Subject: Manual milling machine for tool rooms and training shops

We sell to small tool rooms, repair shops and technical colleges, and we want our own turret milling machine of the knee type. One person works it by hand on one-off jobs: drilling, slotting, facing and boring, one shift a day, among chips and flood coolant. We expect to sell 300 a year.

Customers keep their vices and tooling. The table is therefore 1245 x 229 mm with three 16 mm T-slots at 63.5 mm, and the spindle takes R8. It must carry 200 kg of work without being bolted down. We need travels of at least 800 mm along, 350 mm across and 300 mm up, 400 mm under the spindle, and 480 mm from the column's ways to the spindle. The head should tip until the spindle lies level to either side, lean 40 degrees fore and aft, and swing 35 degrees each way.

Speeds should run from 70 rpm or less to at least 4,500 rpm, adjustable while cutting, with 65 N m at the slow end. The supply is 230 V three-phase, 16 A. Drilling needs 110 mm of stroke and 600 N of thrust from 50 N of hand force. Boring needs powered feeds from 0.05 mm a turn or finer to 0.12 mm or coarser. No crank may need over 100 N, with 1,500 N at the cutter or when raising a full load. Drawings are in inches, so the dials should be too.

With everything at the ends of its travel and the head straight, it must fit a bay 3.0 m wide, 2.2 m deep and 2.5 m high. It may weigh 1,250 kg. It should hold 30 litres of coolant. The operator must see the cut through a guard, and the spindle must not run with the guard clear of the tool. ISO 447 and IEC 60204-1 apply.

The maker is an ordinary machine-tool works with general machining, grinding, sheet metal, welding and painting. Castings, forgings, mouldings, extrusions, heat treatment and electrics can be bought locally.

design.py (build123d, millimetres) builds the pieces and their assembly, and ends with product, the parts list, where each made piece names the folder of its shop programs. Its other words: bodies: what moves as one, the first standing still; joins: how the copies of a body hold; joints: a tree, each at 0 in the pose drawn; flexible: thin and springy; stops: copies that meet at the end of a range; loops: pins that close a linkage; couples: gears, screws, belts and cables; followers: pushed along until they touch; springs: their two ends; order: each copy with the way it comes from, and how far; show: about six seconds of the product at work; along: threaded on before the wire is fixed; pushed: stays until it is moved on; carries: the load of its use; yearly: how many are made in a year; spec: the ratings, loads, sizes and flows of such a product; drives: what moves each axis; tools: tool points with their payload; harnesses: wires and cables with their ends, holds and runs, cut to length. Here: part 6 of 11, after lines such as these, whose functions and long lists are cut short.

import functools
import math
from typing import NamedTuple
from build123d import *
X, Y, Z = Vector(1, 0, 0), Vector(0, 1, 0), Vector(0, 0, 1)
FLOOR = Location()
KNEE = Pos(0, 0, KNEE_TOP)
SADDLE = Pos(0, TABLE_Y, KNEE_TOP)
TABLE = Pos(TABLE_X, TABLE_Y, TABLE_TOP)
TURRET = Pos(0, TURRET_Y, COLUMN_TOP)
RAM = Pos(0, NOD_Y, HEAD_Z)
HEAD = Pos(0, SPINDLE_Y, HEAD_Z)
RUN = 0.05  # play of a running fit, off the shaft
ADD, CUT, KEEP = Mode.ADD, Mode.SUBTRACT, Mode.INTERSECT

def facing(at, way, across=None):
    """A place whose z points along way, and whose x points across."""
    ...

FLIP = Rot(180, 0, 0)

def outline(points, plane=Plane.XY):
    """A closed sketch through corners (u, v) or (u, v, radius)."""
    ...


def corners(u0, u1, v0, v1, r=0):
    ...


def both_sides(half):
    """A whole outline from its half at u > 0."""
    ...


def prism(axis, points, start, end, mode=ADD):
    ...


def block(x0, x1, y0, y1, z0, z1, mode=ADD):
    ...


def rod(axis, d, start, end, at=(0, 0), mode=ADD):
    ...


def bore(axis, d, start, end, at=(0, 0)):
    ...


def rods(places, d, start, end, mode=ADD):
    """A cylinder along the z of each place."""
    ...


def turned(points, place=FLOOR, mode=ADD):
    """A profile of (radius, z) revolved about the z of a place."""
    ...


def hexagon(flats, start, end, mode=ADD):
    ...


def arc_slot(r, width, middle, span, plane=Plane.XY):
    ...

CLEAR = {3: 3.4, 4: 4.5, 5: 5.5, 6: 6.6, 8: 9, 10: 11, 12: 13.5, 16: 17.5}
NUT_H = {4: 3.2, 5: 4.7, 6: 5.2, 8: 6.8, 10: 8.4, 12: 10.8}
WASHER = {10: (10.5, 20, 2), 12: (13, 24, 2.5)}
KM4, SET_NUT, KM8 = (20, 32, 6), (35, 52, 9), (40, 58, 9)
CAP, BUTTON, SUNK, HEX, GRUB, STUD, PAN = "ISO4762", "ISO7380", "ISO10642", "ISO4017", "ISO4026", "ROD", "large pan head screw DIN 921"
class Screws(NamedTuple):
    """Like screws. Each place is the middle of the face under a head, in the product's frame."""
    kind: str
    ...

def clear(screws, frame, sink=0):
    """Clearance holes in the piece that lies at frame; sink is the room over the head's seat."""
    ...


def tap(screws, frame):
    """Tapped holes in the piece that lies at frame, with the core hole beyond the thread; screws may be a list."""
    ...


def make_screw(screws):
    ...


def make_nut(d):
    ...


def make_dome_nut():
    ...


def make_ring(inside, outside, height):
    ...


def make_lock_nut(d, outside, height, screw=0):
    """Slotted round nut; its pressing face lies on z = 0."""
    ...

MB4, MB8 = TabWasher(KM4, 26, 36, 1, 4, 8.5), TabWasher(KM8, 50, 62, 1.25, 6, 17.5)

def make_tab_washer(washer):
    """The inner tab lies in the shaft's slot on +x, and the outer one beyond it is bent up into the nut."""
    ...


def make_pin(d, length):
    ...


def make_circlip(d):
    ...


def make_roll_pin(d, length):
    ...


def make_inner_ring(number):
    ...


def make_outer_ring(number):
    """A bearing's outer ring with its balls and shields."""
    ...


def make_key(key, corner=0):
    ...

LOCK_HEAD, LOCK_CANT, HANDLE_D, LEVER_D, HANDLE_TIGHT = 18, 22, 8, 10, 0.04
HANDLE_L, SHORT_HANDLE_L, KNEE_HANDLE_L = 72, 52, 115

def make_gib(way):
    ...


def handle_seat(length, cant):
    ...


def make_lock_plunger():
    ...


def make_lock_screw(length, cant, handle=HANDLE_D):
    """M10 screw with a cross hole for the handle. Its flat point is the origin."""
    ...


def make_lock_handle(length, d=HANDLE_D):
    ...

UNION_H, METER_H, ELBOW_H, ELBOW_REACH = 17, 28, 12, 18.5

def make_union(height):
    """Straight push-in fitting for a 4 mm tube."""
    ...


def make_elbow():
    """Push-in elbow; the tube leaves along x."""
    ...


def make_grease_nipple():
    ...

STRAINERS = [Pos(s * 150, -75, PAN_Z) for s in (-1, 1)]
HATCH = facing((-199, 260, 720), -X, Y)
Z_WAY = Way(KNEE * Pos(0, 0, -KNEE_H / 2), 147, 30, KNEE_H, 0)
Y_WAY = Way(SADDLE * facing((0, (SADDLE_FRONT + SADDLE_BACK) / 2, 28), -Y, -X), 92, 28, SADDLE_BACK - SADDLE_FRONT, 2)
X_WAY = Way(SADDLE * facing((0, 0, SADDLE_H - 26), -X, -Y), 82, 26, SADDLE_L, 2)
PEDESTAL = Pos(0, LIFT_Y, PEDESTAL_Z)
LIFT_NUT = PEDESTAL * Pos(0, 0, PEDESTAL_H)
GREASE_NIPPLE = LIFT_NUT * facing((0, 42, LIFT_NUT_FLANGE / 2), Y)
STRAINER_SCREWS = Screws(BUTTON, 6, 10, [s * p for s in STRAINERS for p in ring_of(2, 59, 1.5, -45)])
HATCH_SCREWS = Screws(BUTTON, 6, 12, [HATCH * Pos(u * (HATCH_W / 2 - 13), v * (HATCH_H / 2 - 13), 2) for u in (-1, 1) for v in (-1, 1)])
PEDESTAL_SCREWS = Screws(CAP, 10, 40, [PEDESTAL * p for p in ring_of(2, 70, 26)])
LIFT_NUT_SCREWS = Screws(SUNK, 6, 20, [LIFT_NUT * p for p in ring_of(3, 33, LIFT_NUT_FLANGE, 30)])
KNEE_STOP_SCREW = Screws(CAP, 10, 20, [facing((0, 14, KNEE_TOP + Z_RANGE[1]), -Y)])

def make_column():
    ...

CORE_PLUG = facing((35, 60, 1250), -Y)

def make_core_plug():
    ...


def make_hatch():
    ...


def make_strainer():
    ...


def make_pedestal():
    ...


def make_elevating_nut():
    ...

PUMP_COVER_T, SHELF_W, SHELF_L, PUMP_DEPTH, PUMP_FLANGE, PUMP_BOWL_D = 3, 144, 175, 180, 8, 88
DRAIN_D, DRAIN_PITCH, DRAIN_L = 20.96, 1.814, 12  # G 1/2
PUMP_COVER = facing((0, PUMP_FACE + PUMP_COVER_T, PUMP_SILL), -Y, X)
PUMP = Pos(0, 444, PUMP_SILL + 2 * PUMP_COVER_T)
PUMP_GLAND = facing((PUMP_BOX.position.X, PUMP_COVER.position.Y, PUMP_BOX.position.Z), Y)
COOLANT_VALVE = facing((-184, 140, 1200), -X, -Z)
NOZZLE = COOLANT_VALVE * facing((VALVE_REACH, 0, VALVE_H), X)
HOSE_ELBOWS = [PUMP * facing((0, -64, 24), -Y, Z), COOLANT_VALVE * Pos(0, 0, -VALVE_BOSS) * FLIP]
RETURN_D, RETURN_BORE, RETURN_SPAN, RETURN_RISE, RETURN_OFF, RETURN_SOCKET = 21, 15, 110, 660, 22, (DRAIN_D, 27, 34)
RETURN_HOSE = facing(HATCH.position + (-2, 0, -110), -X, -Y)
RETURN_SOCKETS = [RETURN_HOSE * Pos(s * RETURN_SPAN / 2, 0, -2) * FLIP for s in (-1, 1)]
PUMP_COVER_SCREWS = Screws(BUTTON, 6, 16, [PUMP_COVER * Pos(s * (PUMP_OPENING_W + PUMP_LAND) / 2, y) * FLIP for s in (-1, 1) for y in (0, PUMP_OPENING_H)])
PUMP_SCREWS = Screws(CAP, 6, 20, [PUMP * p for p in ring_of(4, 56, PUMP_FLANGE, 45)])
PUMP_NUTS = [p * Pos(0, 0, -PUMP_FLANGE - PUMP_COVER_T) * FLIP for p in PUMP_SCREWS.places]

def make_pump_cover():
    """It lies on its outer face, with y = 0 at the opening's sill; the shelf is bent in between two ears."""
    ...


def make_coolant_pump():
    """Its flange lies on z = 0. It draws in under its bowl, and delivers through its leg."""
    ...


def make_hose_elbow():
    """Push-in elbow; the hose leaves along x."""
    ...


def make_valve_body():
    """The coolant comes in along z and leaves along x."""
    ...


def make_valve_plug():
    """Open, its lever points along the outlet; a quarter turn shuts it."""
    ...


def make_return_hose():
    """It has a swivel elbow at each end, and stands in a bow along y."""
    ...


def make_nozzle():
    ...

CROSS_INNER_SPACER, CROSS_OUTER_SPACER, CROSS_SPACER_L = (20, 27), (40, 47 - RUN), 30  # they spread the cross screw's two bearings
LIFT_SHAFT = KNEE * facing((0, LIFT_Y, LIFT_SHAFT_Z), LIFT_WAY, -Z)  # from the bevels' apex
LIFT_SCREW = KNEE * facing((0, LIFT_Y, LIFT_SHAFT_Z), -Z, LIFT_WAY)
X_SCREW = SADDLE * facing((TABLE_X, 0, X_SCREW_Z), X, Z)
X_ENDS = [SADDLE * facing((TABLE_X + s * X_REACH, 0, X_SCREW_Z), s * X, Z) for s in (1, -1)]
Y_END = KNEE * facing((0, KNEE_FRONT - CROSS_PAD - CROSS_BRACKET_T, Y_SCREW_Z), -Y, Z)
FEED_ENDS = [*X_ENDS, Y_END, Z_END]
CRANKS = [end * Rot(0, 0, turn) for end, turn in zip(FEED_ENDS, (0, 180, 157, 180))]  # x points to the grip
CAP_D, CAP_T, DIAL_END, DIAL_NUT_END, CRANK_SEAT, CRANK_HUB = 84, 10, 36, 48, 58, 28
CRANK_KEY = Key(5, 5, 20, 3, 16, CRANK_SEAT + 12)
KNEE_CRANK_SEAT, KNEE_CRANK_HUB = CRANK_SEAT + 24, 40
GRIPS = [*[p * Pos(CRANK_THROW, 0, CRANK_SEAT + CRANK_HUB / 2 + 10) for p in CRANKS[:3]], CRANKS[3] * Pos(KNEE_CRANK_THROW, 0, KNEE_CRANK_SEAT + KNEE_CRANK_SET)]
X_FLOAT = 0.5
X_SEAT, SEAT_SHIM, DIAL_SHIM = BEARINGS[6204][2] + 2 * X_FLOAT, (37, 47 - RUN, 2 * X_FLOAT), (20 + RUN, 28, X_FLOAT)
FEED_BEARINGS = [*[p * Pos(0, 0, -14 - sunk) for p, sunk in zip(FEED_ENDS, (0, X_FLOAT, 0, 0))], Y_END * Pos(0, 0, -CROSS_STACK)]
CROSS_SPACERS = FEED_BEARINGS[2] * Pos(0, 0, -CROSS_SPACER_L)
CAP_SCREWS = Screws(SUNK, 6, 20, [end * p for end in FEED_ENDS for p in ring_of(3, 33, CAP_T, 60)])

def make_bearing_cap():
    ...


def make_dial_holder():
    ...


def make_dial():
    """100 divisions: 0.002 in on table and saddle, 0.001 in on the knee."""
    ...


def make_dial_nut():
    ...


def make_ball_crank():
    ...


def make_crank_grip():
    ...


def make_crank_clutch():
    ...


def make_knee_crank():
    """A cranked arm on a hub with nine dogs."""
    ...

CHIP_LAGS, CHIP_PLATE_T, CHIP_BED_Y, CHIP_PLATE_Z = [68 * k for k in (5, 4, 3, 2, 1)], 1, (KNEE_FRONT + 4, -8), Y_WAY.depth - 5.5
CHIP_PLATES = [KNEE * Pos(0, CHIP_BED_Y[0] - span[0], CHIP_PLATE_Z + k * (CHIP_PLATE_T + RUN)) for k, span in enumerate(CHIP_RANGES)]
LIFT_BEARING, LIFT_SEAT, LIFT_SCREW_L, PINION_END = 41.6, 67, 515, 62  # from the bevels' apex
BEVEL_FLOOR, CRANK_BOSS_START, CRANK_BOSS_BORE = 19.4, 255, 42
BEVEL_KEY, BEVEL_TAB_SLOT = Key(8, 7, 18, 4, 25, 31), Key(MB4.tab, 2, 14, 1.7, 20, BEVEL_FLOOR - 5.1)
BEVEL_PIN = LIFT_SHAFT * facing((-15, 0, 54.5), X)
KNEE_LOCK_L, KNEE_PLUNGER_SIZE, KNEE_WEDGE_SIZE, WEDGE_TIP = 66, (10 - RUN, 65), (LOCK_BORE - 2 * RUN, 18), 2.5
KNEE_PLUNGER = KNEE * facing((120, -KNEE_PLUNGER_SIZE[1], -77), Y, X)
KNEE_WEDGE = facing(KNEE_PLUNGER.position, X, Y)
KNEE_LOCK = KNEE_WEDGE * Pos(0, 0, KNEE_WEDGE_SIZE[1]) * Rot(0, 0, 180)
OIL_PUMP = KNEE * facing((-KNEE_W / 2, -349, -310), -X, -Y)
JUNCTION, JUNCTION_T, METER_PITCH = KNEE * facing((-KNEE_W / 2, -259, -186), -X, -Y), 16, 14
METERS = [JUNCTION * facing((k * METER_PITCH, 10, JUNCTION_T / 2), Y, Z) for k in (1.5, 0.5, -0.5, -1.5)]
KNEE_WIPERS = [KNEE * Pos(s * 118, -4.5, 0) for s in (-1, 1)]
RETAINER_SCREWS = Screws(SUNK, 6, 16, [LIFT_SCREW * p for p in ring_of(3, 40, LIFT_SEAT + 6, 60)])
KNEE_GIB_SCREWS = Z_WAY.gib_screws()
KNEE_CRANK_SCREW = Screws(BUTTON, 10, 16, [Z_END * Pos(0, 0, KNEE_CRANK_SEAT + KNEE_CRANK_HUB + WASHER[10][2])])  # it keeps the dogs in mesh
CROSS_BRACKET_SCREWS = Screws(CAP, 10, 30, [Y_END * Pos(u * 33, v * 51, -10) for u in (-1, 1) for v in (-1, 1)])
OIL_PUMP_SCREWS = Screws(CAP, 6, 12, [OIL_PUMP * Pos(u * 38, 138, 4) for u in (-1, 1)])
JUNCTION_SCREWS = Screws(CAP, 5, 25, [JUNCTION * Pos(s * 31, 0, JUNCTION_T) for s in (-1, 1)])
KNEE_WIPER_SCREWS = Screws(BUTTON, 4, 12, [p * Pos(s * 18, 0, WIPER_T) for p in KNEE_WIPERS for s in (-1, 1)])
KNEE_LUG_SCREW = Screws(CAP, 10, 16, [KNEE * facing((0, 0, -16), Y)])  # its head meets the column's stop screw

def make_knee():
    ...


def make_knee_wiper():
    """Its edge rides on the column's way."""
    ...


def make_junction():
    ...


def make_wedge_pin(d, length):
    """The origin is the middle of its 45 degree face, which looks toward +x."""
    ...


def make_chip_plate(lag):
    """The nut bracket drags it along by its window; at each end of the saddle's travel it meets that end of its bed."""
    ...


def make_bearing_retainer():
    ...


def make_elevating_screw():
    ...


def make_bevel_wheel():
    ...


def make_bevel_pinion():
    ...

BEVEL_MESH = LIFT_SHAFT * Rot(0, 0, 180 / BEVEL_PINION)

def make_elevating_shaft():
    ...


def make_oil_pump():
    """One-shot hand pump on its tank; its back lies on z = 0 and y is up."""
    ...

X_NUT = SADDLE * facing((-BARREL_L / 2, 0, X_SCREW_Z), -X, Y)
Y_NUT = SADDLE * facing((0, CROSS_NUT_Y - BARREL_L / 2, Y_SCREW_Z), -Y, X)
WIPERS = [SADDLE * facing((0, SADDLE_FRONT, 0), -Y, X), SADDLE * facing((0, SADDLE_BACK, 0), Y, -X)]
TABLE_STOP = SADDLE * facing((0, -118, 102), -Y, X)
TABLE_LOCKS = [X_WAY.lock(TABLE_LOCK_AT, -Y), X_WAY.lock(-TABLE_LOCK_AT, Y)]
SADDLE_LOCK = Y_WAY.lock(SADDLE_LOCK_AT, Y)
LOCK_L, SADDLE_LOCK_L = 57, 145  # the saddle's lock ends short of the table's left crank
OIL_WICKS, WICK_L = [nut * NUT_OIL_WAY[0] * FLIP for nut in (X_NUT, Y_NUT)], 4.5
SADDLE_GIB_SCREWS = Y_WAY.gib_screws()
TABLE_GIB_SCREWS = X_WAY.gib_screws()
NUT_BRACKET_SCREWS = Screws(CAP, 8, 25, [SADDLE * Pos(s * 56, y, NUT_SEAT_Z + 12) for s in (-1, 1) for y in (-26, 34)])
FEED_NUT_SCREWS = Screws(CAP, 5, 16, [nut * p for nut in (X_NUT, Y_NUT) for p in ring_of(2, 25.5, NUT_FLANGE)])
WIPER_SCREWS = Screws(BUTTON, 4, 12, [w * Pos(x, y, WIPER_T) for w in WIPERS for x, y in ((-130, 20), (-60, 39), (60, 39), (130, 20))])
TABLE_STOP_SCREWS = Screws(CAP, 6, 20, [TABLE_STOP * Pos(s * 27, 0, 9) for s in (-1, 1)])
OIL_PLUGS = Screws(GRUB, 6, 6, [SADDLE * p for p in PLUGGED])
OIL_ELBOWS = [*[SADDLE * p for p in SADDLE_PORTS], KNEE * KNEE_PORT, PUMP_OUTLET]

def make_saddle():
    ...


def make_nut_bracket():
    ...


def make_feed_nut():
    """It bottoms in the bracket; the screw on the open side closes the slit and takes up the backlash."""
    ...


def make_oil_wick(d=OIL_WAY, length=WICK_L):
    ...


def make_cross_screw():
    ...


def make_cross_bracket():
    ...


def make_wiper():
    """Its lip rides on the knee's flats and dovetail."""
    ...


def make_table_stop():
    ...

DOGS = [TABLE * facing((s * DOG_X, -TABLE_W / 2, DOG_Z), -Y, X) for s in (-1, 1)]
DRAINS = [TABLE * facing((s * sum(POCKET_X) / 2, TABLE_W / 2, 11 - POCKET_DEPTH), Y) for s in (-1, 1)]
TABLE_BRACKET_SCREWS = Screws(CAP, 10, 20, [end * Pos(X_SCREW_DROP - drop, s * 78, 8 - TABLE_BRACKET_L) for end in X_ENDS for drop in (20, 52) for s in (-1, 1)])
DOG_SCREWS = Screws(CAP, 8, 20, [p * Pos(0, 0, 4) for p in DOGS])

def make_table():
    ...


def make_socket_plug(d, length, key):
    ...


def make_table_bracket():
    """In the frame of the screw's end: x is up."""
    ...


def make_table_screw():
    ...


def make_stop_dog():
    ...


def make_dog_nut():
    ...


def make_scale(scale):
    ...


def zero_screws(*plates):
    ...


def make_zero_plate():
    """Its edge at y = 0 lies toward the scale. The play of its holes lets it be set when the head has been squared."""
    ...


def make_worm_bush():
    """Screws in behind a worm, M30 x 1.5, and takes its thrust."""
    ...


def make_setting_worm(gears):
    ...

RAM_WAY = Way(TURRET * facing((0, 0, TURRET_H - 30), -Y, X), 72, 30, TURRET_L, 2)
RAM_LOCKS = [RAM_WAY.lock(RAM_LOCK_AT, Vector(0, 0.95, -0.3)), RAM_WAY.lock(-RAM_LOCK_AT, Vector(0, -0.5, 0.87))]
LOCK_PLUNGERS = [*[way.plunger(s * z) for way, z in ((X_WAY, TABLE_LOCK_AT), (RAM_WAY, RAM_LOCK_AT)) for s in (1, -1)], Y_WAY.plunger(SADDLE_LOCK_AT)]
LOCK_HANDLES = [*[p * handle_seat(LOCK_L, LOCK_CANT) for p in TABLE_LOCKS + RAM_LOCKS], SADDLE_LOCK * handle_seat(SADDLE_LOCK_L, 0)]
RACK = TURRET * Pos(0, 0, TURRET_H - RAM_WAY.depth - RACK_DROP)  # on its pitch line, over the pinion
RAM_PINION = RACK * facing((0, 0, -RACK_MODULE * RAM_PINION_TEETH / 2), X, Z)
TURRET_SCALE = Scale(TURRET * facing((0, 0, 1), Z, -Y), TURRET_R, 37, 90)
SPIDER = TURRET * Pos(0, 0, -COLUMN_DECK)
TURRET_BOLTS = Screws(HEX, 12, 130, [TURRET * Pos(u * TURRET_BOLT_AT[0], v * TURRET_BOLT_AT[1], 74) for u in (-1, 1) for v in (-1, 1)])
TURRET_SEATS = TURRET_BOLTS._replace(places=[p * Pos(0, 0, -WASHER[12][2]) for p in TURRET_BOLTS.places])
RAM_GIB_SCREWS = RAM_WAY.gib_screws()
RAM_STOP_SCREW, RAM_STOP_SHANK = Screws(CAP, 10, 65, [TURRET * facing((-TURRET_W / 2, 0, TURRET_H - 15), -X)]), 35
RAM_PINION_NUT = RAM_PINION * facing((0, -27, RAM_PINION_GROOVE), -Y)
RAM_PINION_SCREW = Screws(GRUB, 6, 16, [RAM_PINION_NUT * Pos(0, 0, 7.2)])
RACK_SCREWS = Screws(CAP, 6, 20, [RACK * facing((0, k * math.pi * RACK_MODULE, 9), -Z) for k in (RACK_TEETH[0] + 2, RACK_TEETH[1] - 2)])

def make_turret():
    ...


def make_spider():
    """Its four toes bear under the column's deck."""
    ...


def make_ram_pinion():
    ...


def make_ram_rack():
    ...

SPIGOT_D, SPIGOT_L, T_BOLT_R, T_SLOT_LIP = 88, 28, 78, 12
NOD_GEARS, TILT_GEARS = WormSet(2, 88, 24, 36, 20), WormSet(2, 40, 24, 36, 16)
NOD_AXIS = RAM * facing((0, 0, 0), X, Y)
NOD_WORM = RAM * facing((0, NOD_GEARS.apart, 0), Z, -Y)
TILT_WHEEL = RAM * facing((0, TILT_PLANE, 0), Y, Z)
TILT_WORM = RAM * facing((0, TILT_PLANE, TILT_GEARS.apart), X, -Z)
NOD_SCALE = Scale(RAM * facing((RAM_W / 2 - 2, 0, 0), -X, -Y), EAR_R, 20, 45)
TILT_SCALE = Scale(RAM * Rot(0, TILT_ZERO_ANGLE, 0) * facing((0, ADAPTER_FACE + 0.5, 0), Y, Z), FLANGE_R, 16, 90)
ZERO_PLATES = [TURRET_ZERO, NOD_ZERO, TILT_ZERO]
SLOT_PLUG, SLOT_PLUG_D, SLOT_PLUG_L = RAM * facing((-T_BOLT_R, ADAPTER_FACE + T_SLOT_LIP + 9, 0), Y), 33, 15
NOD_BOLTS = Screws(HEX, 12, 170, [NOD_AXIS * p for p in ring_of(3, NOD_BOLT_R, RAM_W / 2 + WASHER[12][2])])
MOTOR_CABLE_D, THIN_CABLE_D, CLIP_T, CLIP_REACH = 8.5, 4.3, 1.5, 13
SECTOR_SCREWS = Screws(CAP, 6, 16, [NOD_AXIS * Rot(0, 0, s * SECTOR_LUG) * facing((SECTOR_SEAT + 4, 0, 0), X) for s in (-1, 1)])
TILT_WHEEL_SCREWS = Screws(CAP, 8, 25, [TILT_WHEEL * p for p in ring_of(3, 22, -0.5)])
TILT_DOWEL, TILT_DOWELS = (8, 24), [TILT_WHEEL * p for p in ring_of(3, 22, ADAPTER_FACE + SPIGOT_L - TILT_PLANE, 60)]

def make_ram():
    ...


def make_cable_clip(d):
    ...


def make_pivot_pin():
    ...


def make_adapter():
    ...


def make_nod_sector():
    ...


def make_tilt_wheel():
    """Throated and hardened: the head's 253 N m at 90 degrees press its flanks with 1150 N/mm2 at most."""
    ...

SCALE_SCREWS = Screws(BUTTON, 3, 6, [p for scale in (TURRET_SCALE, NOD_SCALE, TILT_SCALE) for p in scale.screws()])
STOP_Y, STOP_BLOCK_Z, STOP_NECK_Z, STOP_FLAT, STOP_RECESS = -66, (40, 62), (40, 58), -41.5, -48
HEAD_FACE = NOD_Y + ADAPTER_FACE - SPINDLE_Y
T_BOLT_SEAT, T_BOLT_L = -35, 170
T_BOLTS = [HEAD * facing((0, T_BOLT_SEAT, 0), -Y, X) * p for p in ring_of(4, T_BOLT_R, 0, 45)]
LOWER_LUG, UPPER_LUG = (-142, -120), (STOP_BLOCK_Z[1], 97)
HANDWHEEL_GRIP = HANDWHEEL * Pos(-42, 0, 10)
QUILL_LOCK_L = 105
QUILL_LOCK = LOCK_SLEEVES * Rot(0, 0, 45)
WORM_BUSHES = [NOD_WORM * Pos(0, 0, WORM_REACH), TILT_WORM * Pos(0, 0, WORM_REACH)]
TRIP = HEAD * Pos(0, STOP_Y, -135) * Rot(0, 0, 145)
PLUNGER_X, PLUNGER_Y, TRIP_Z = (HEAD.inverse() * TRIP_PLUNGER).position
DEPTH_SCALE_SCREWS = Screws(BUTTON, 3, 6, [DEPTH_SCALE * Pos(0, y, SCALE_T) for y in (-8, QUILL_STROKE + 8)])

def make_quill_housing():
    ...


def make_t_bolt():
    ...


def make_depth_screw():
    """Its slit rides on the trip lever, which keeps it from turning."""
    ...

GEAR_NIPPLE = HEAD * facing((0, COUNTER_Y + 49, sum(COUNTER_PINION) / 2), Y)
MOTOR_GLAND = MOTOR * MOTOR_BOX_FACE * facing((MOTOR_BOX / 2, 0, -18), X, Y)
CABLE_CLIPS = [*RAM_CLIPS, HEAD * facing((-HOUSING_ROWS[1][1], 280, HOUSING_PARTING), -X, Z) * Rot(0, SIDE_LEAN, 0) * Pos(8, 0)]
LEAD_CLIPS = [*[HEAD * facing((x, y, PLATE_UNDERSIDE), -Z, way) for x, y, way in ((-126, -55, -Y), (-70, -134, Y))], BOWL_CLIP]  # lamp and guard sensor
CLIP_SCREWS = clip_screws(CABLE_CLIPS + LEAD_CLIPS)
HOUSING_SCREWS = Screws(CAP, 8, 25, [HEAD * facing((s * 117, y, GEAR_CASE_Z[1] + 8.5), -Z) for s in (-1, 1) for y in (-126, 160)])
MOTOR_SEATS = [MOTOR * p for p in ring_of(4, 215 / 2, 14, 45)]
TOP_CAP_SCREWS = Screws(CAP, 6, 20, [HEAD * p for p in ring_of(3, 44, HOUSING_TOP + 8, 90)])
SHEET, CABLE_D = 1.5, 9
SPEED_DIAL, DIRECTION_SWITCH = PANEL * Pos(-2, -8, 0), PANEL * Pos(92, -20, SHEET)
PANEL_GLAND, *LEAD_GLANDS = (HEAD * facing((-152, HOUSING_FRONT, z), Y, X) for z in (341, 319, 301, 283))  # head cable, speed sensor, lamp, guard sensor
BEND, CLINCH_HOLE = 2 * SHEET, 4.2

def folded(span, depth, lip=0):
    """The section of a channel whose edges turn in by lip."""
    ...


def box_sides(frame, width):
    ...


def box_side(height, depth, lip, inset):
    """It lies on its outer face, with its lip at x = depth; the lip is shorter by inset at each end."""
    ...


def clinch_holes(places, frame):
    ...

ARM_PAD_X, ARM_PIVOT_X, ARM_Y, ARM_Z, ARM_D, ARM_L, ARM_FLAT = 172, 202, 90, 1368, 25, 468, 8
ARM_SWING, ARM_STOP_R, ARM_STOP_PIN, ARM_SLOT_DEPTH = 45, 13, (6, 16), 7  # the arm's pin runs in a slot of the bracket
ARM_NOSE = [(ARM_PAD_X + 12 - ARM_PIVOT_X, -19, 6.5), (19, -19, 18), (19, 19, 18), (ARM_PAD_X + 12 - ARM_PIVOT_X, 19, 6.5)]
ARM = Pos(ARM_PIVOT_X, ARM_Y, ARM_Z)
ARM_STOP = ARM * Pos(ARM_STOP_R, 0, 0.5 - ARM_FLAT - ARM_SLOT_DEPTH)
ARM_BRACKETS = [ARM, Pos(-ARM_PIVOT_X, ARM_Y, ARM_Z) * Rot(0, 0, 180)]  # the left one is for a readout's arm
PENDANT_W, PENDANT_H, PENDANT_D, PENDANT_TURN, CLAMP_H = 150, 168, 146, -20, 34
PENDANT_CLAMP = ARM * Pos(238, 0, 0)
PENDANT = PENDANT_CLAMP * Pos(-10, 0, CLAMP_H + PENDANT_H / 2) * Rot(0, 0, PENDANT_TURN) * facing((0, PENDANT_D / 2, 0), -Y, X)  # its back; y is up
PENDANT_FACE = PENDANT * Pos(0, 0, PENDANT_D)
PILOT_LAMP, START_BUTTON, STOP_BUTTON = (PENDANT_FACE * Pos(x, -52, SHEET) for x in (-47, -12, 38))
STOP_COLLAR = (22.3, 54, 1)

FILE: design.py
STOP_UNIT = STOP_BUTTON * Pos(0, 0, STOP_COLLAR[2])
SWITCHES = [*[PENDANT_FACE * Pos(x, y, SHEET) for x, y in ((-30, 40), (32, 40), (-40, -4))], DIRECTION_SWITCH]
PENDANT_GLAND = PENDANT * facing((57, -PENDANT_H / 2, 19), -Y)

ARM_BRACKET_SCREWS = Screws(CAP, 8, 25, [p * facing((ARM_PAD_X + 12 - ARM_PIVOT_X, s * 18, -62), X) for p in ARM_BRACKETS for s in (-1, 1)])
ARM_SCREW = Screws(BUTTON, 10, 35, [ARM * Pos(0, 0, ARM_FLAT + 0.5)])
CLAMP_SCREW = Screws(GRUB, 8, 10, [PENDANT_CLAMP * facing((s * 14, -ARM_D / 2 - 10, 0), -Y) for s in (-1, 1)])
PENDANT_SCREWS = Screws(BUTTON, 6, 12, [PENDANT_CLAMP * Pos(s * 18, 0, CLAMP_H + SHEET) for s in (-1, 1)])
PENDANT_FACE_SCREWS = Screws(BUTTON, 3, 6, [PENDANT_FACE * Pos(u * (PENDANT_W / 2 - 8), v * (PENDANT_H / 2 - 9), SHEET) for u in (-1, 1) for v in (-1, 1)])
PENDANT_NUTS = [p * Pos(0, 0, -2 * SHEET) * FLIP for p in PENDANT_FACE_SCREWS.places]
PENDANT_SIDES = box_sides(PENDANT, PENDANT_W)


def make_arm_bracket():
    back = ARM_PAD_X - ARM_PIVOT_X
    with BuildPart() as bracket:
        prism("X", both_sides([(29, -76, 6), (29, -ARM_FLAT, 3)]), back, back + 12)
        prism("Z", [(back, -26), (back + 12, -26), *ARM_NOSE, (back + 12, 26), (back, 26)], -44, -ARM_FLAT)
        clear(ARM_BRACKET_SCREWS, ARM)
        tap(ARM_SCREW, ARM)
        extrude(arc_slot(ARM_STOP_R, ARM_STOP_PIN[0] + RUN, 0, 2 * ARM_SWING, Plane.XY.offset(-ARM_FLAT)), ARM_SLOT_DEPTH, dir=-Z, mode=CUT)
    return bracket.part


def arm_bar():
    with BuildPart() as bar:
        turned([(0, -18), (ARM_D / 2, -18, 2), (ARM_D / 2, ARM_L, 6), (0, ARM_L)], facing((0, 0, 0), X, Y))
    return bar.part


def make_pendant_arm():
    with BuildPart() as arm:
        add(arm_bar())
        for s in (-1, 1):
            block(-20, 24, -ARM_D, ARM_D, s * ARM_FLAT, s * ARM_D, CUT)
        rods([ARM.inverse() * ARM_STOP], ARM_STOP_PIN[0], 0, ARM_STOP_PIN[1], CUT)
        bore("Z", 10.5, -ARM_FLAT, ARM_FLAT)
    return arm.part


def make_pendant_clamp():
    with BuildPart() as clamp:
        prism("X", [(-22, CLAMP_H), (-22, -22, 16), (22, -22, 16), (22, CLAMP_H)], -28, 28)
        bore("X", ARM_D + 0.1, -28, 28)
        tap(CLAMP_SCREW, PENDANT_CLAMP)
        tap(PENDANT_SCREWS, PENDANT_CLAMP)
    return clamp.part


def make_pendant_case():
    with BuildPart() as case:
        prism("X", folded(PENDANT_H, PENDANT_D), SHEET - PENDANT_W / 2, PENDANT_W / 2 - SHEET)
        rods([PENDANT.inverse() * PENDANT_GLAND], 16.3, -3, 0, CUT)
        clear(PENDANT_SCREWS, PENDANT)
    return case.part


def make_pendant_side():
    with BuildPart() as side:
        box_side(PENDANT_H, PENDANT_D, 13.5, SHEET + 0.3)
        clinch_holes(PENDANT_NUTS[:2], PENDANT_SIDES[0])
    return side.part


def make_pendant_face():
    with BuildPart() as face:
        prism("Z", corners(-PENDANT_W / 2, PENDANT_W / 2, -PENDANT_H / 2, PENDANT_H / 2, 2), 0, SHEET)
        rods([PENDANT_FACE.inverse() * p for p in (PILOT_LAMP, START_BUTTON, STOP_BUTTON, *SWITCHES[:3])], 22.3, -SHEET, 0, CUT)
        clear(PENDANT_FACE_SCREWS, PENDANT_FACE)
    return face.part


# ======================================================================== Cabinet
# Its frame lies on its back: z points to the door, y up, x away from the column.

CABINET_W, CABINET_H, CABINET_D, CABINET_LIP, DOOR_D = 276, 500, 220, 15, 12
CABINET = facing((-35, 653, 720), X, Y)
DOOR = CABINET * Pos(0, 0, CABINET_D + 1 + DOOR_D) * Rot(0, 180, 0)
HINGES = [CABINET * facing((CABINET_W / 2 + 6, y, CABINET_D + 0.5), Y, X) for y in (-170, 170)]
LATCH = CABINET * Pos(32 - CABINET_W / 2, 22, CABINET_D + 1 + DOOR_D)
CABINET_FRONT, CABINET_REAR = box_sides(CABINET, CABINET_W)
FAN, MAIN_SWITCH, AIR_OUTLET = (CABINET * facing((CABINET_W / 2, y, CABINET_D / 2), X, -Z) for y in (-165, 0, 165))
FAN_OPENING, FAN_DEPTH, OUTLET_DEPTH = 124, 45, 8
MOUNT_GAP, MOUNT_T, RAIL_H, RAIL_L, RAIL_FOOT = 10, 2, 7.5, 230, 5.5
MOUNTING_PLATE = CABINET * Pos(0, 0, SHEET + MOUNT_GAP)
INVERTER, SINK_H = MOUNTING_PLATE * Pos(-10, 125, MOUNT_T), 50
RESISTOR, RESISTOR_L = MOUNTING_PLATE * Pos(94, 128, MOUNT_T), 130  # takes the spindle's energy in a quick stop
RAILS = [MOUNTING_PLATE * Pos(0, y, MOUNT_T) for y in (-60, -185)]


class Device(NamedTuple):
    """A unit on a 35 mm rail, with a row of clamps above and below; depth and shoulder count from the rail's face."""
    width: float
    height: float
    depth: float
    nose: float
    shoulder: float
    poles: int

    def mouth(self, side, pole):
        return facing(((pole - 0.5) * self.width / self.poles - self.width / 2, side * self.height / 2, RAIL_FOOT + 0.55 * self.shoulder), side * Y, X)


SUPPLY, CONTROL_BREAKER, CONTACTOR = Device(40, 90, 100, 60, 90, 6), Device(35.6, 85, 68, 45, 44, 2), Device(45, 85, 97, 51, 67.9, 5)
BREAKER, PUMP_RELAY, TERMINAL, END_STOP_W = Device(53.4, 85, 68, 45, 44, 3), Device(18, 85, 68, 45, 44, 3), Device(5.2, 47.7, 42, 33.4, 31.5, 1), 8
SAFETY_RELAY = Device(45, 75, 100, 45, 85, 8)


def rail_row(rail, middle, devices):
    """The places of devices that stand side by side, with an end stop before and behind them."""
    widths = [END_STOP_W, *[device.width for device in devices], END_STOP_W]
    return [rail * Pos(middle + sum(widths[:k]) + (w - sum(widths)) / 2, 0, RAIL_H - RAIL_FOOT) for k, w in enumerate(widths)]


UPPER_DEVICES = [PUMP_RELAY, SUPPLY, CONTROL_BREAKER, CONTACTOR, BREAKER]
UPPER_ROW, LOWER_ROW = rail_row(RAILS[0], -9, UPPER_DEVICES), rail_row(RAILS[1], -7.3, [*[TERMINAL] * 15, SAFETY_RELAY])
TERMINALS, EARTH_TERMINALS = LOWER_ROW[1:13], LOWER_ROW[13:16]
END_STOPS = [row[k] for row in (UPPER_ROW, LOWER_ROW) for k in (0, -1)]
CABINET_GLANDS = [CABINET * facing((x, s * CABINET_H / 2, z), s * Y)  # pendant, motor, head, supply, pump
                  for x, s, z in ((-105, 1, 190), (-105, 1, 60), (-105, 1, 105), (55, -1, 170), (-65, -1, 165))]
GLANDS = [PENDANT_GLAND, *CABINET_GLANDS, PUMP_GLAND, MOTOR_GLAND, PANEL_GLAND]
GLAND_NUTS = [p * Pos(0, 0, -PUMP_COVER_T if p is PUMP_GLAND else -SHEET) * FLIP for p in GLANDS[:-1]]
# The door's interlock: a switch on the front wall, and its magnet on the door
INTERLOCK_Y, INTERLOCK_EAR, DOOR_SWITCH_H, DOOR_MAGNET_H = -130, 4, 13, 31
DOOR_SWITCH = CABINET * facing((SHEET - CABINET_W / 2, INTERLOCK_Y, CABINET_D - 13), X, Y)
DOOR_MAGNET = DOOR * facing((CABINET_W / 2 - 25, INTERLOCK_Y, SHEET), Z, Y)
INTERLOCK_STUDS = [p * Pos(s * 37, 0) for p in (DOOR_SWITCH, DOOR_MAGNET) for s in (-1, 1)]
RING_NUTS = [PILOT_LAMP, START_BUTTON, STOP_BUTTON, *SWITCHES, LATCH]
COLUMN_EARTH, DOOR_EARTH, LUG_T = CABINET * facing((SHEET - CABINET_W / 2, -140, 100), X, -Y), DOOR * facing((-95, -50, SHEET), Z, -Y), 0.8
EARTH_NUTS = [p * Pos(0, 0, z) for p in (COLUMN_EARTH, DOOR_EARTH) for z in (0, NUT_H[5] + LUG_T)]
# Tie mounts, whose cables run along their y: two for the pendant's, one each for the motor's and the head's, two for the door's earth wire
TIE_MOUNTS, TIE_MOUNT_H = [*[CABINET * facing((SHEET - CABINET_W / 2, y, z), X, Z) for y, z in ((120, 180), (-25, 165), (120, 60), (120, 110))],
                           CABINET * facing((50, SHEET - CABINET_H / 2, 200), Y, Z), DOOR_EARTH * Pos(60, 0) * Rot(0, 0, 90)], 4

CABINET_SCREWS = Screws(CAP, 8, 16, [CABINET * facing((SHEET - CABINET_W / 2, y, z), X) for y in (-205, 205) for z in (50, 150)])
COLUMN_STUD = Screws(GRUB, 5, 25, [COLUMN_EARTH * Pos(0, 0, 13)])
MOUNT_POSTS = [CABINET * Pos(u * 105, v * 220, SHEET) for u in (-1, 1) for v in (-1, 1)]
MOUNT_SCREWS = Screws(BUTTON, 5, 6, [*[p * Pos(0, 0, -SHEET) * FLIP for p in MOUNT_POSTS], *[p * Pos(0, 0, MOUNT_GAP + MOUNT_T) for p in MOUNT_POSTS]])
INVERTER_SCREWS = Screws(BUTTON, 4, 10, [INVERTER * Pos(u * 63, v * 86, 4) for u in (-1, 1) for v in (-1, 1)])
RESISTOR_SCREWS = Screws(BUTTON, 4, 6, [RESISTOR * Pos(0, s * (RESISTOR_L / 2 + 7), 2) for s in (-1, 1)])
END_STOP_SCREWS = Screws(GRUB, 4, 20, [p * Pos(0, 0, RAIL_FOOT - RAIL_H + 21) for p in END_STOPS])
REAR_WALL_SCREWS = Screws(BUTTON, 3, 10, [p * Pos(u * half, v * half, 6) for p, half in ((MAIN_SWITCH, 27.5), (FAN, 67), (AIR_OUTLET, 67)) for u in (-1, 1) for v in (-1, 1)])
REAR_WALL_NUTS = [p * Pos(0, 0, -6 - SHEET) * FLIP for p in REAR_WALL_SCREWS.places]
RAIL_SCREWS = Screws(BUTTON, 4, 6, [rail * Pos(s * 82, 0, 1) for rail in RAILS for s in (-1, 1)])


def make_cabinet():
    with BuildPart() as cabinet:
        prism("X", folded(CABINET_H, CABINET_D, CABINET_LIP), SHEET - CABINET_W / 2, CABINET_W / 2 - SHEET)
        rods([CABINET.inverse() * p for p in CABINET_GLANDS], 16.3, -3, 0, CUT)
        clear(MOUNT_SCREWS, CABINET)
    return cabinet.part


def make_cabinet_front():
    with BuildPart() as wall:
        box_side(CABINET_H, CABINET_D, CABINET_LIP, CABINET_LIP + 0.3)
        clear(CABINET_SCREWS, CABINET_FRONT)
        clear(COLUMN_STUD, CABINET_FRONT)
    return wall.part


def make_cabinet_rear():
    with BuildPart() as wall:
        box_side(CABINET_H, CABINET_D, CABINET_LIP, CABINET_LIP + 0.3)
        for place, half in ((MAIN_SWITCH, 23.5), (FAN, FAN_OPENING / 2), (AIR_OUTLET, FAN_OPENING / 2)):
            extrude(outline(corners(-half, half, -half, half, 3), Plane(CABINET_REAR.inverse() * place)), 3, both=True, mode=CUT)
        clinch_holes(REAR_WALL_NUTS, CABINET_REAR)
    return wall.part


def make_cabinet_door():
    half_w, half_h, relief = CABINET_W / 2, CABINET_H / 2, BEND + SHEET
    with BuildPart() as door:
        prism("Y", folded(CABINET_W, DOOR_D), relief - half_h, half_h - relief)
        prism("X", folded(CABINET_H, DOOR_D), relief - half_w, half_w - relief)
        for s in (-1, 1):  # the rims reach out to close the corners
            block(-half_w, half_w, s * half_h, s * (half_h - SHEET), relief, DOOR_D)
            block(s * half_w, s * (half_w - SHEET), SHEET + 0.5 - half_h, half_h - SHEET - 0.5, relief, DOOR_D)
        rods([DOOR.inverse() * LATCH], 22.3, -3, 0, CUT)
    return door.part


def make_door_seal():
    """The cabinet's lips press it in by 28%."""
    with BuildPart() as seal:
        for inset, mode in ((4, ADD), (14, CUT)):
            prism("Z", corners(inset - CABINET_W / 2, CABINET_W / 2 - inset, inset - CABINET_H / 2, CABINET_H / 2 - inset), SHEET, SHEET + 16, mode)
    return seal.part


def make_weld_stud():
    with BuildPart() as stud:
        turned([(0, 0), (2.5, 0), (2.5, 11.5), (2, 12), (0, 12)])
    return stud.part


def make_interlock_half(height):
    with BuildPart() as half:
        prism("Z", corners(-44, 44, -7, 7, 3), 0, INTERLOCK_EAR)
        prism("Y", [(-28, 0), (28, 0), (28, height, 2), (-28, height, 2)], -7, 7)
        rods([DOOR_SWITCH.inverse() * p for p in INTERLOCK_STUDS[:2]], CLEAR[5], 0, INTERLOCK_EAR, CUT)
    return half.part


def make_tie_mount():
    with BuildPart() as mount:
        prism("Z", corners(-9.5, 9.5, -9.5, 9.5, 2), 0, 1.5)
        block(-4, 4, -4, 4, 0, TIE_MOUNT_H)
        block(-4, 4, -2, 2, 1.5, TIE_MOUNT_H - 1, CUT)
    return mount.part


def make_air_filter(depth):
    """A louvred grille with a filter mat; the deeper one holds the fan."""
    half = FAN_OPENING / 2 - 0.5
    with BuildPart() as grille:
        prism("Z", corners(-74, 74, -74, 74, 4), 0, 16)
        prism("Z", corners(-half, half, -half, half, 4), -depth, 0)
        bore("Z", 116, -depth, 10)
        with Locations((0, 0, 13)), GridLocations(0, 10, 1, 11):
            Box(112, 7, 8, mode=CUT)
        if depth == FAN_DEPTH:
            rod("Z", 42, -depth, -15)
            block(-half, half, -4, 4, -depth, 3 - depth)
        rods(REAR_WALL_SCREWS.within(FAN)[4:8], 7, 0, 10, CUT)
        clear(REAR_WALL_SCREWS, FAN)
    return grille.part


def make_hinge_half(side):
    """Weld-on hinge: side -1 has the pin and goes on the cabinet, side 1 on the door."""
    with BuildPart() as half:
        rod("Z", 10, 0, side * 30)
        block(-6, -3, -side, -side * 8, 0, side * 30)
        rod("Z", 5 + RUN * (side > 0), 0, 20, mode=CUT if side > 0 else ADD)
    return half.part


def make_latch_body():
    with BuildPart() as body:
        prism("Z", corners(-14, 14, -88, 16, 6), 0, 4)
        rod("Z", 22, -15, 0)
        bore("Z", 10.05, -15, 4)
    return body.part


def make_latch_handle():
    with BuildPart() as handle:
        prism("Z", corners(-9, 9, -82, 10, 6), 4.1, 10)
        rod("Z", 10, -15.1, 5)
        block(-3.5, 3.5, -3.5, 3.5, -18, -15)
        tap(LATCH_SCREW, LATCH)
    return handle.part


def make_latch_cam():
    """The ramps of its tongue draw the door onto its seal."""
    lip = -DOOR_D - 1 - SHEET
    with BuildPart() as cam:
        prism("Z", [(-15, -9), (9, -9, 5), (9, 9, 5), (-15, 9)], -18.1, -15.1)
        prism("X", [(-11, lip - 6), (11, lip - 6), (11, lip - 4.5), (2, lip), (-2, lip), (-11, lip - 4.5)], -26, -15)
        block(-3.5, 3.5, -3.5, 3.5, -19, -15, CUT)
    return cam.part


LATCH_SCREW = Screws(BUTTON, 5, 8, [LATCH * Pos(0, 0, -18.1) * FLIP])


def make_mounting_plate():
    with BuildPart() as plate:
        prism("Z", corners(-118, 118, -232, 232, 4), 0, MOUNT_T)
        clear(MOUNT_SCREWS, MOUNTING_PLATE)
        tap([INVERTER_SCREWS, RAIL_SCREWS, RESISTOR_SCREWS], MOUNTING_PLATE)
    return plate.part


def make_mount_post():
    with BuildPart() as post:
        hexagon(8, 0, MOUNT_GAP)
        bore("Z", 5, 0, MOUNT_GAP)
    return post.part


def make_inverter():
    """Its two fans draw air up through the fins of its heat sink."""
    with BuildPart() as inverter:
        prism("Z", corners(-70, 70, -80, 80, 4), SINK_H, 154)
        prism("Z", corners(-35, 35, 0, 70, 4), 154, 158)
        block(-54, 54, 60, 80, 5, SINK_H)
        fans = [facing((x, 0, 28), Y) for x in (-26, 26)]
        rods(fans, 40, 60, 80, CUT)
        rods(fans, 18, 62, 80)
        block(-50, 50, 77, 80, 26, 30)
    return inverter.part


def make_inverter_sink():
    with BuildPart() as sink:
        block(-70, 70, -92, 92, 0, 4)
        block(-68, 68, -80, 55, 0, SINK_H)
        with Locations((0, 0, SINK_H / 2)), GridLocations(7.5, 0, 15, 1):
            Box(5.5, 170, SINK_H - 8, mode=CUT)
        clear(INVERTER_SCREWS, INVERTER)
    return sink.part


def make_brake_resistor():
    with BuildPart() as resistor:
        prism("Z", corners(-20, 20, -RESISTOR_L / 2 - 14, RESISTOR_L / 2 + 14, 3), 0, 2)
        prism("Y", both_sides([(20, 0), (20, 20, 2)]), -RESISTOR_L / 2, RESISTOR_L / 2)
        clear(RESISTOR_SCREWS, RESISTOR)
    return resistor.part


def make_rail():
    with BuildPart() as rail:
        prism("X", both_sides([(13.5, 0), (13.5, RAIL_H - 1), (17.5, RAIL_H - 1), (17.5, RAIL_H), (12.5, RAIL_H), (12.5, 1)]), -RAIL_L / 2, RAIL_L / 2)
        clear(RAIL_SCREWS, RAILS[0])
    return rail.part


def make_rail_device(device):
    width, height, depth, nose, shoulder, poles = device
    foot = RAIL_FOOT
    with BuildPart() as unit:
        prism("X", both_sides([(17.6, foot), (17.6, foot - 1.2), (16, foot - 1.2), (16, 0), (height / 2, 0), (height / 2, foot + shoulder),
                               (nose / 2, foot + shoulder), (nose / 2, foot + depth)]), -width / 2, width / 2)
        rods([device.mouth(side, pole + 1) for side in (-1, 1) for pole in range(poles)], 4, -8, 0, CUT)
    return unit.part


def make_end_stop():
    with BuildPart() as stop:
        prism("X", both_sides([(17.6, RAIL_FOOT + 0.2), (17.6, RAIL_FOOT - 1), (15, RAIL_FOOT - 1), (15, 0), (22, 0), (22, 18), (10, 30)]), -4, 4)
        bore("Z", 4, 0, 30)
    return stop.part


def make_main_switch():
    with BuildPart() as switch:
        prism("Z", corners(-32, 32, -32, 32, 4), 0, 6)
        prism("Z", corners(-23, 23, -23, 23, 4), -60, 0)
        bore("Z", 18.1, -8, 6)
        clear(REAR_WALL_SCREWS, MAIN_SWITCH)
    return switch.part


# ======================================================================== Assembly

def copies(piece, places, shift=FLOOR):
    return [place * shift * piece for place in places]


def screwed(*sets):
    """Sets of screws of one size."""
    return copies(make_screw(sets[0]), [place for screws in sets for place in screws.places])


def up(z):
    return Pos(0, 0, z)


if __name__ == "__main__":
    assembly = Compound(children=[
        FLOOR * make_column(),  # Column-1
        CORE_PLUG * make_core_plug(),  # Core plug-1
        HATCH * make_hatch(),  # Hatch-1
        *screwed(HATCH_SCREWS),  # Hatch screw
        *copies(make_strainer(), STRAINERS),  # Strainer
        *screwed(STRAINER_SCREWS),  # Strainer screw
        PEDESTAL * make_pedestal(),  # Pedestal-1
        *screwed(PEDESTAL_SCREWS),  # Pedestal screw
        LIFT_NUT * make_elevating_nut(),  # Elevating nut-1
        *screwed(LIFT_NUT_SCREWS),  # Elevating nut screw
        *copies(make_grease_nipple(), [GREASE_NIPPLE, GEAR_NIPPLE]),  # Grease nipple
        *screwed(KNEE_STOP_SCREW),  # Knee stop screw

        PUMP_COVER * make_pump_cover(),  # Pump cover-1
        *screwed(PUMP_COVER_SCREWS),  # Pump cover screw
        PUMP * make_coolant_pump(),  # Coolant pump-1
        *screwed(PUMP_SCREWS, TABLE_STOP_SCREWS, RACK_SCREWS, TOP_CAP_SCREWS),  # M6 cap screw
        *copies(make_nut(6), PUMP_NUTS),  # Coolant pump nut
        *copies(make_hose_elbow(), HOSE_ELBOWS),  # Hose elbow
        COOLANT_VALVE * make_valve_body(),  # Coolant valve-1
        COOLANT_VALVE * make_valve_plug(),  # Valve plug-1
        NOZZLE * make_nozzle(),  # Nozzle-1
        RETURN_HOSE * make_return_hose(),  # Return hose-1
        *copies(make_ring(*RETURN_SOCKET), RETURN_SOCKETS),  # Return socket

        KNEE * make_knee(),  # Knee-1
        Z_WAY.gib * make_gib(Z_WAY),  # Knee gib-1
        *screwed(KNEE_GIB_SCREWS, SADDLE_GIB_SCREWS, TABLE_GIB_SCREWS, RAM_GIB_SCREWS),  # Gib screw
        *screwed(KNEE_LUG_SCREW),  # Knee lug screw
        *copies(make_knee_wiper(), KNEE_WIPERS),  # Knee wiper
        KNEE_PLUNGER * make_wedge_pin(*KNEE_PLUNGER_SIZE),  # Knee plunger-1
        KNEE_WEDGE * make_wedge_pin(*KNEE_WEDGE_SIZE),  # Knee wedge-1
        KNEE_LOCK * make_lock_screw(KNEE_LOCK_L, 0, handle=LEVER_D),  # Knee lock screw-1
        KNEE_LOCK * handle_seat(KNEE_LOCK_L, 0) * make_lock_handle(KNEE_HANDLE_L, LEVER_D),  # Knee lock handle-1
        LIFT_SCREW * up(LIFT_BEARING) * make_outer_ring(3305),  # Elevating bearing outer ring-1
        LIFT_SCREW * up(LIFT_BEARING) * make_inner_ring(3305),  # Elevating bearing inner ring-1
        LIFT_SCREW * make_bearing_retainer(),  # Bearing retainer-1
        *screwed(RETAINER_SCREWS),  # Retainer screw
        LIFT_SCREW * make_elevating_screw(),  # Elevating screw-1
        LIFT_SCREW * BEVEL_KEY.place * make_key(BEVEL_KEY),  # Bevel key-1
        LIFT_SCREW * make_bevel_wheel(),  # Bevel wheel-1
        LIFT_SCREW * up(BEVEL_FLOOR) * FLIP * make_tab_washer(MB4),  # Bevel tab washer-1
        LIFT_SCREW * up(BEVEL_FLOOR - MB4.t) * FLIP * make_lock_nut(*KM4),  # Bevel nut-1
        BEVEL_MESH * make_bevel_pinion(),  # Bevel pinion-1
        BEVEL_PIN * make_roll_pin(5, 30),  # Bevel pin-1
        LIFT_SHAFT * make_elevating_shaft(),  # Elevating shaft-1
        LIFT_SHAFT * up(PINION_END) * make_outer_ring(6004),  # Pinion bearing outer ring-1
        LIFT_SHAFT * up(PINION_END) * make_inner_ring(6004),  # Pinion bearing inner ring-1
        CRANKS[3] * make_crank_clutch(),  # Crank clutch-1
        CRANKS[3] * up(KNEE_CRANK_SEAT) * make_knee_crank(),  # Knee crank-1
        *copies(make_ring(*WASHER[10]), KNEE_CRANK_SCREW.places, FLIP),  # Knee crank washer
        *screwed(KNEE_CRANK_SCREW),  # Knee crank screw
        CHIP_PLATES[0] * make_chip_plate(CHIP_LAGS[0]),  # Chip plate-1
        CHIP_PLATES[1] * make_chip_plate(CHIP_LAGS[1]),  # Second chip plate-1
        CHIP_PLATES[2] * make_chip_plate(CHIP_LAGS[2]),  # Third chip plate-1
        CHIP_PLATES[3] * make_chip_plate(CHIP_LAGS[3]),  # Fourth chip plate-1
        CHIP_PLATES[4] * make_chip_plate(CHIP_LAGS[4]),  # Top chip plate-1
        OIL_PUMP * make_oil_pump(),  # Oil pump-1
        *screwed(OIL_PUMP_SCREWS),  # Oil pump screw
        JUNCTION * make_junction(),  # Oil junction-1
        *screwed(JUNCTION_SCREWS),  # Junction screw
        JUNCTION * up(JUNCTION_T) * make_union(UNION_H),  # Oil union-1
        *copies(make_union(METER_H), METERS),  # Metering unit
        *copies(make_elbow(), OIL_ELBOWS),  # Oil elbow
        *screwed(OIL_PLUGS),  # Oil plug

        Y_END * make_cross_bracket(),  # Cross bracket-1
        *screwed(CROSS_BRACKET_SCREWS),  # Cross bracket screw
        CRANKS[2] * make_cross_screw(),  # Cross screw-1
        CROSS_SPACERS * make_ring(*CROSS_INNER_SPACER, CROSS_SPACER_L),  # Cross inner spacer-1
        CROSS_SPACERS * make_ring(*CROSS_OUTER_SPACER, CROSS_SPACER_L),  # Cross outer spacer-1

        SADDLE * make_saddle(),  # Saddle-1
        Y_WAY.gib * make_gib(Y_WAY),  # Saddle gib-1
        X_WAY.gib * make_gib(X_WAY),  # Table gib-1
        *copies(make_wiper(), WIPERS),  # Wiper
        *screwed(WIPER_SCREWS, KNEE_WIPER_SCREWS),  # Wiper screw
        SADDLE * make_nut_bracket(),  # Nut bracket-1
        X_NUT * make_feed_nut(),  # Table nut-1
        Y_NUT * make_feed_nut(),  # Cross nut-1
        *copies(make_oil_wick(), OIL_WICKS),  # Oil wick
        *screwed(FEED_NUT_SCREWS),  # Feed nut screw
        *screwed(NUT_BRACKET_SCREWS, TILT_WHEEL_SCREWS, HOUSING_SCREWS, ARM_BRACKET_SCREWS),  # M8 cap screw
        TABLE_STOP * make_table_stop(),  # Table stop-1
        SADDLE_LOCK * make_lock_screw(SADDLE_LOCK_L, 0),  # Saddle lock screw-1

        TABLE * make_table(),  # Table-1
        *copies(make_socket_plug(DRAIN_D, DRAIN_L, 10), DRAINS),  # Drain plug
        *copies(make_table_bracket(), X_ENDS),  # Table bracket
        *screwed(TABLE_BRACKET_SCREWS),  # Table bracket screw
        *copies(make_stop_dog(), DOGS),  # Stop dog
        *copies(make_dog_nut(), DOGS),  # Dog nut
        *screwed(DOG_SCREWS),  # Dog screw
        X_SCREW * make_table_screw(),  # Table screw-1
        *copies(make_outer_ring(6204), FEED_BEARINGS),  # Feed bearing outer ring
        *copies(make_inner_ring(6204), FEED_BEARINGS),  # Feed bearing inner ring
        X_ENDS[0] * up(-X_SEAT) * make_ring(*SEAT_SHIM),  # Seat shim-1
        X_ENDS[1] * up(-X_FLOAT) * make_ring(*DIAL_SHIM),  # Dial shim-1
        *copies(make_bearing_cap(), FEED_ENDS),  # Bearing cap
        *screwed(CAP_SCREWS),  # Bearing cap screw
        *copies(make_dial_holder(), FEED_ENDS),  # Dial holder
        *copies(make_dial(), FEED_ENDS),  # Dial
        *copies(make_dial_nut(), FEED_ENDS),  # Dial nut
        *copies(make_key(CRANK_KEY), CRANKS, CRANK_KEY.place),  # Crank key
        *copies(make_ball_crank(), CRANKS[:3], up(CRANK_SEAT + CRANK_HUB / 2)),  # Ball crank
        *copies(make_dome_nut(), CRANKS[:3], up(CRANK_SEAT + CRANK_HUB)),  # Crank nut
        *copies(make_crank_grip(), GRIPS),  # Crank grip

        TURRET * make_turret(),  # Turret-1
        SPIDER * make_spider(),  # Spider-1
        *screwed(TURRET_BOLTS),  # Turret bolt
        *copies(make_ring(*WASHER[12]), [*TURRET_SEATS.places, *[p * FLIP for p in NOD_BOLTS.places], *T_BOLTS, *MOTOR_SEATS]),  # Washer
        TURRET_SCALE.place * make_scale(TURRET_SCALE),  # Turret scale-1
        RAM_WAY.gib * make_gib(RAM_WAY),  # Ram gib-1
        *screwed(RAM_STOP_SCREW),  # Ram stop screw
        RAM_PINION * make_ram_pinion(),  # Ram pinion-1
        *screwed(RAM_PINION_SCREW),  # Ram pinion screw
        RAM_PINION_NUT * make_nut(6),  # Ram pinion nut-1
        *copies(make_lock_plunger(), LOCK_PLUNGERS),  # Lock plunger
        *copies(make_lock_screw(LOCK_L, LOCK_CANT), TABLE_LOCKS + RAM_LOCKS),  # Lock screw
        *copies(make_lock_handle(HANDLE_L), LOCK_HANDLES),  # Lock handle
        *copies(make_lock_handle(SHORT_HANDLE_L), [QUILL_LOCK * handle_seat(QUILL_LOCK_L, 0), HANDWHEEL_GRIP]),  # Short handle
        RAM * make_ram(),  # Ram-1
        RACK * make_ram_rack(),  # Ram rack-1
        *copies(make_cable_clip(MOTOR_CABLE_D), CABLE_CLIPS),  # Cable clip
        *copies(make_cable_clip(THIN_CABLE_D), LEAD_CLIPS),  # Lead clip
        *screwed(CLIP_SCREWS),  # Clip screw
        NOD_AXIS * make_pivot_pin(),  # Pivot pin-1
        *screwed(NOD_BOLTS),  # Nod bolt
        NOD_SCALE.place * make_scale(NOD_SCALE),  # Nod scale-1
        RAM * make_adapter(),  # Adapter-1
        NOD_AXIS * make_nod_sector(),  # Nod sector-1
        *screwed(SECTOR_SCREWS),  # Sector screw
        TILT_SCALE.place * make_scale(TILT_SCALE),  # Tilt scale-1
        *copies(make_zero_plate(), ZERO_PLATES),  # Zero plate
        *screwed(SCALE_SCREWS, DEPTH_SCALE_SCREWS, zero_screws(*ZERO_PLATES)),  # Scale screw
        SLOT_PLUG * up(SLOT_PLUG_L) * make_socket_plug(SLOT_PLUG_D, SLOT_PLUG_L, 17),  # Slot plug-1
        *copies(make_setting_worm(NOD_GEARS), [NOD_WORM, TILT_WORM]),  # Setting worm
        *copies(make_worm_bush(), WORM_BUSHES),  # Worm bush

        HEAD * make_quill_housing(),  # Quill housing-1
        TILT_WHEEL * make_tilt_wheel(),  # Tilt wheel-1
        *copies(make_pin(*TILT_DOWEL), TILT_DOWELS, up(-TILT_DOWEL[1] / 2)),  # Tilt dowel
        *copies(make_t_bolt(), T_BOLTS, up(T_BOLT_SEAT - HEAD_FACE - T_SLOT_LIP)),  # T-bolt
        *copies(make_nut(12), T_BOLTS, up(WASHER[12][2])),  # Head nut
        TRIP * up(4 - TRIP_Z) * make_depth_screw(),  # Depth screw-1
        HEAD * Pos(0, STOP_Y, LOWER_LUG[1]) * make_circlip(12),  # Depth screw clip-1
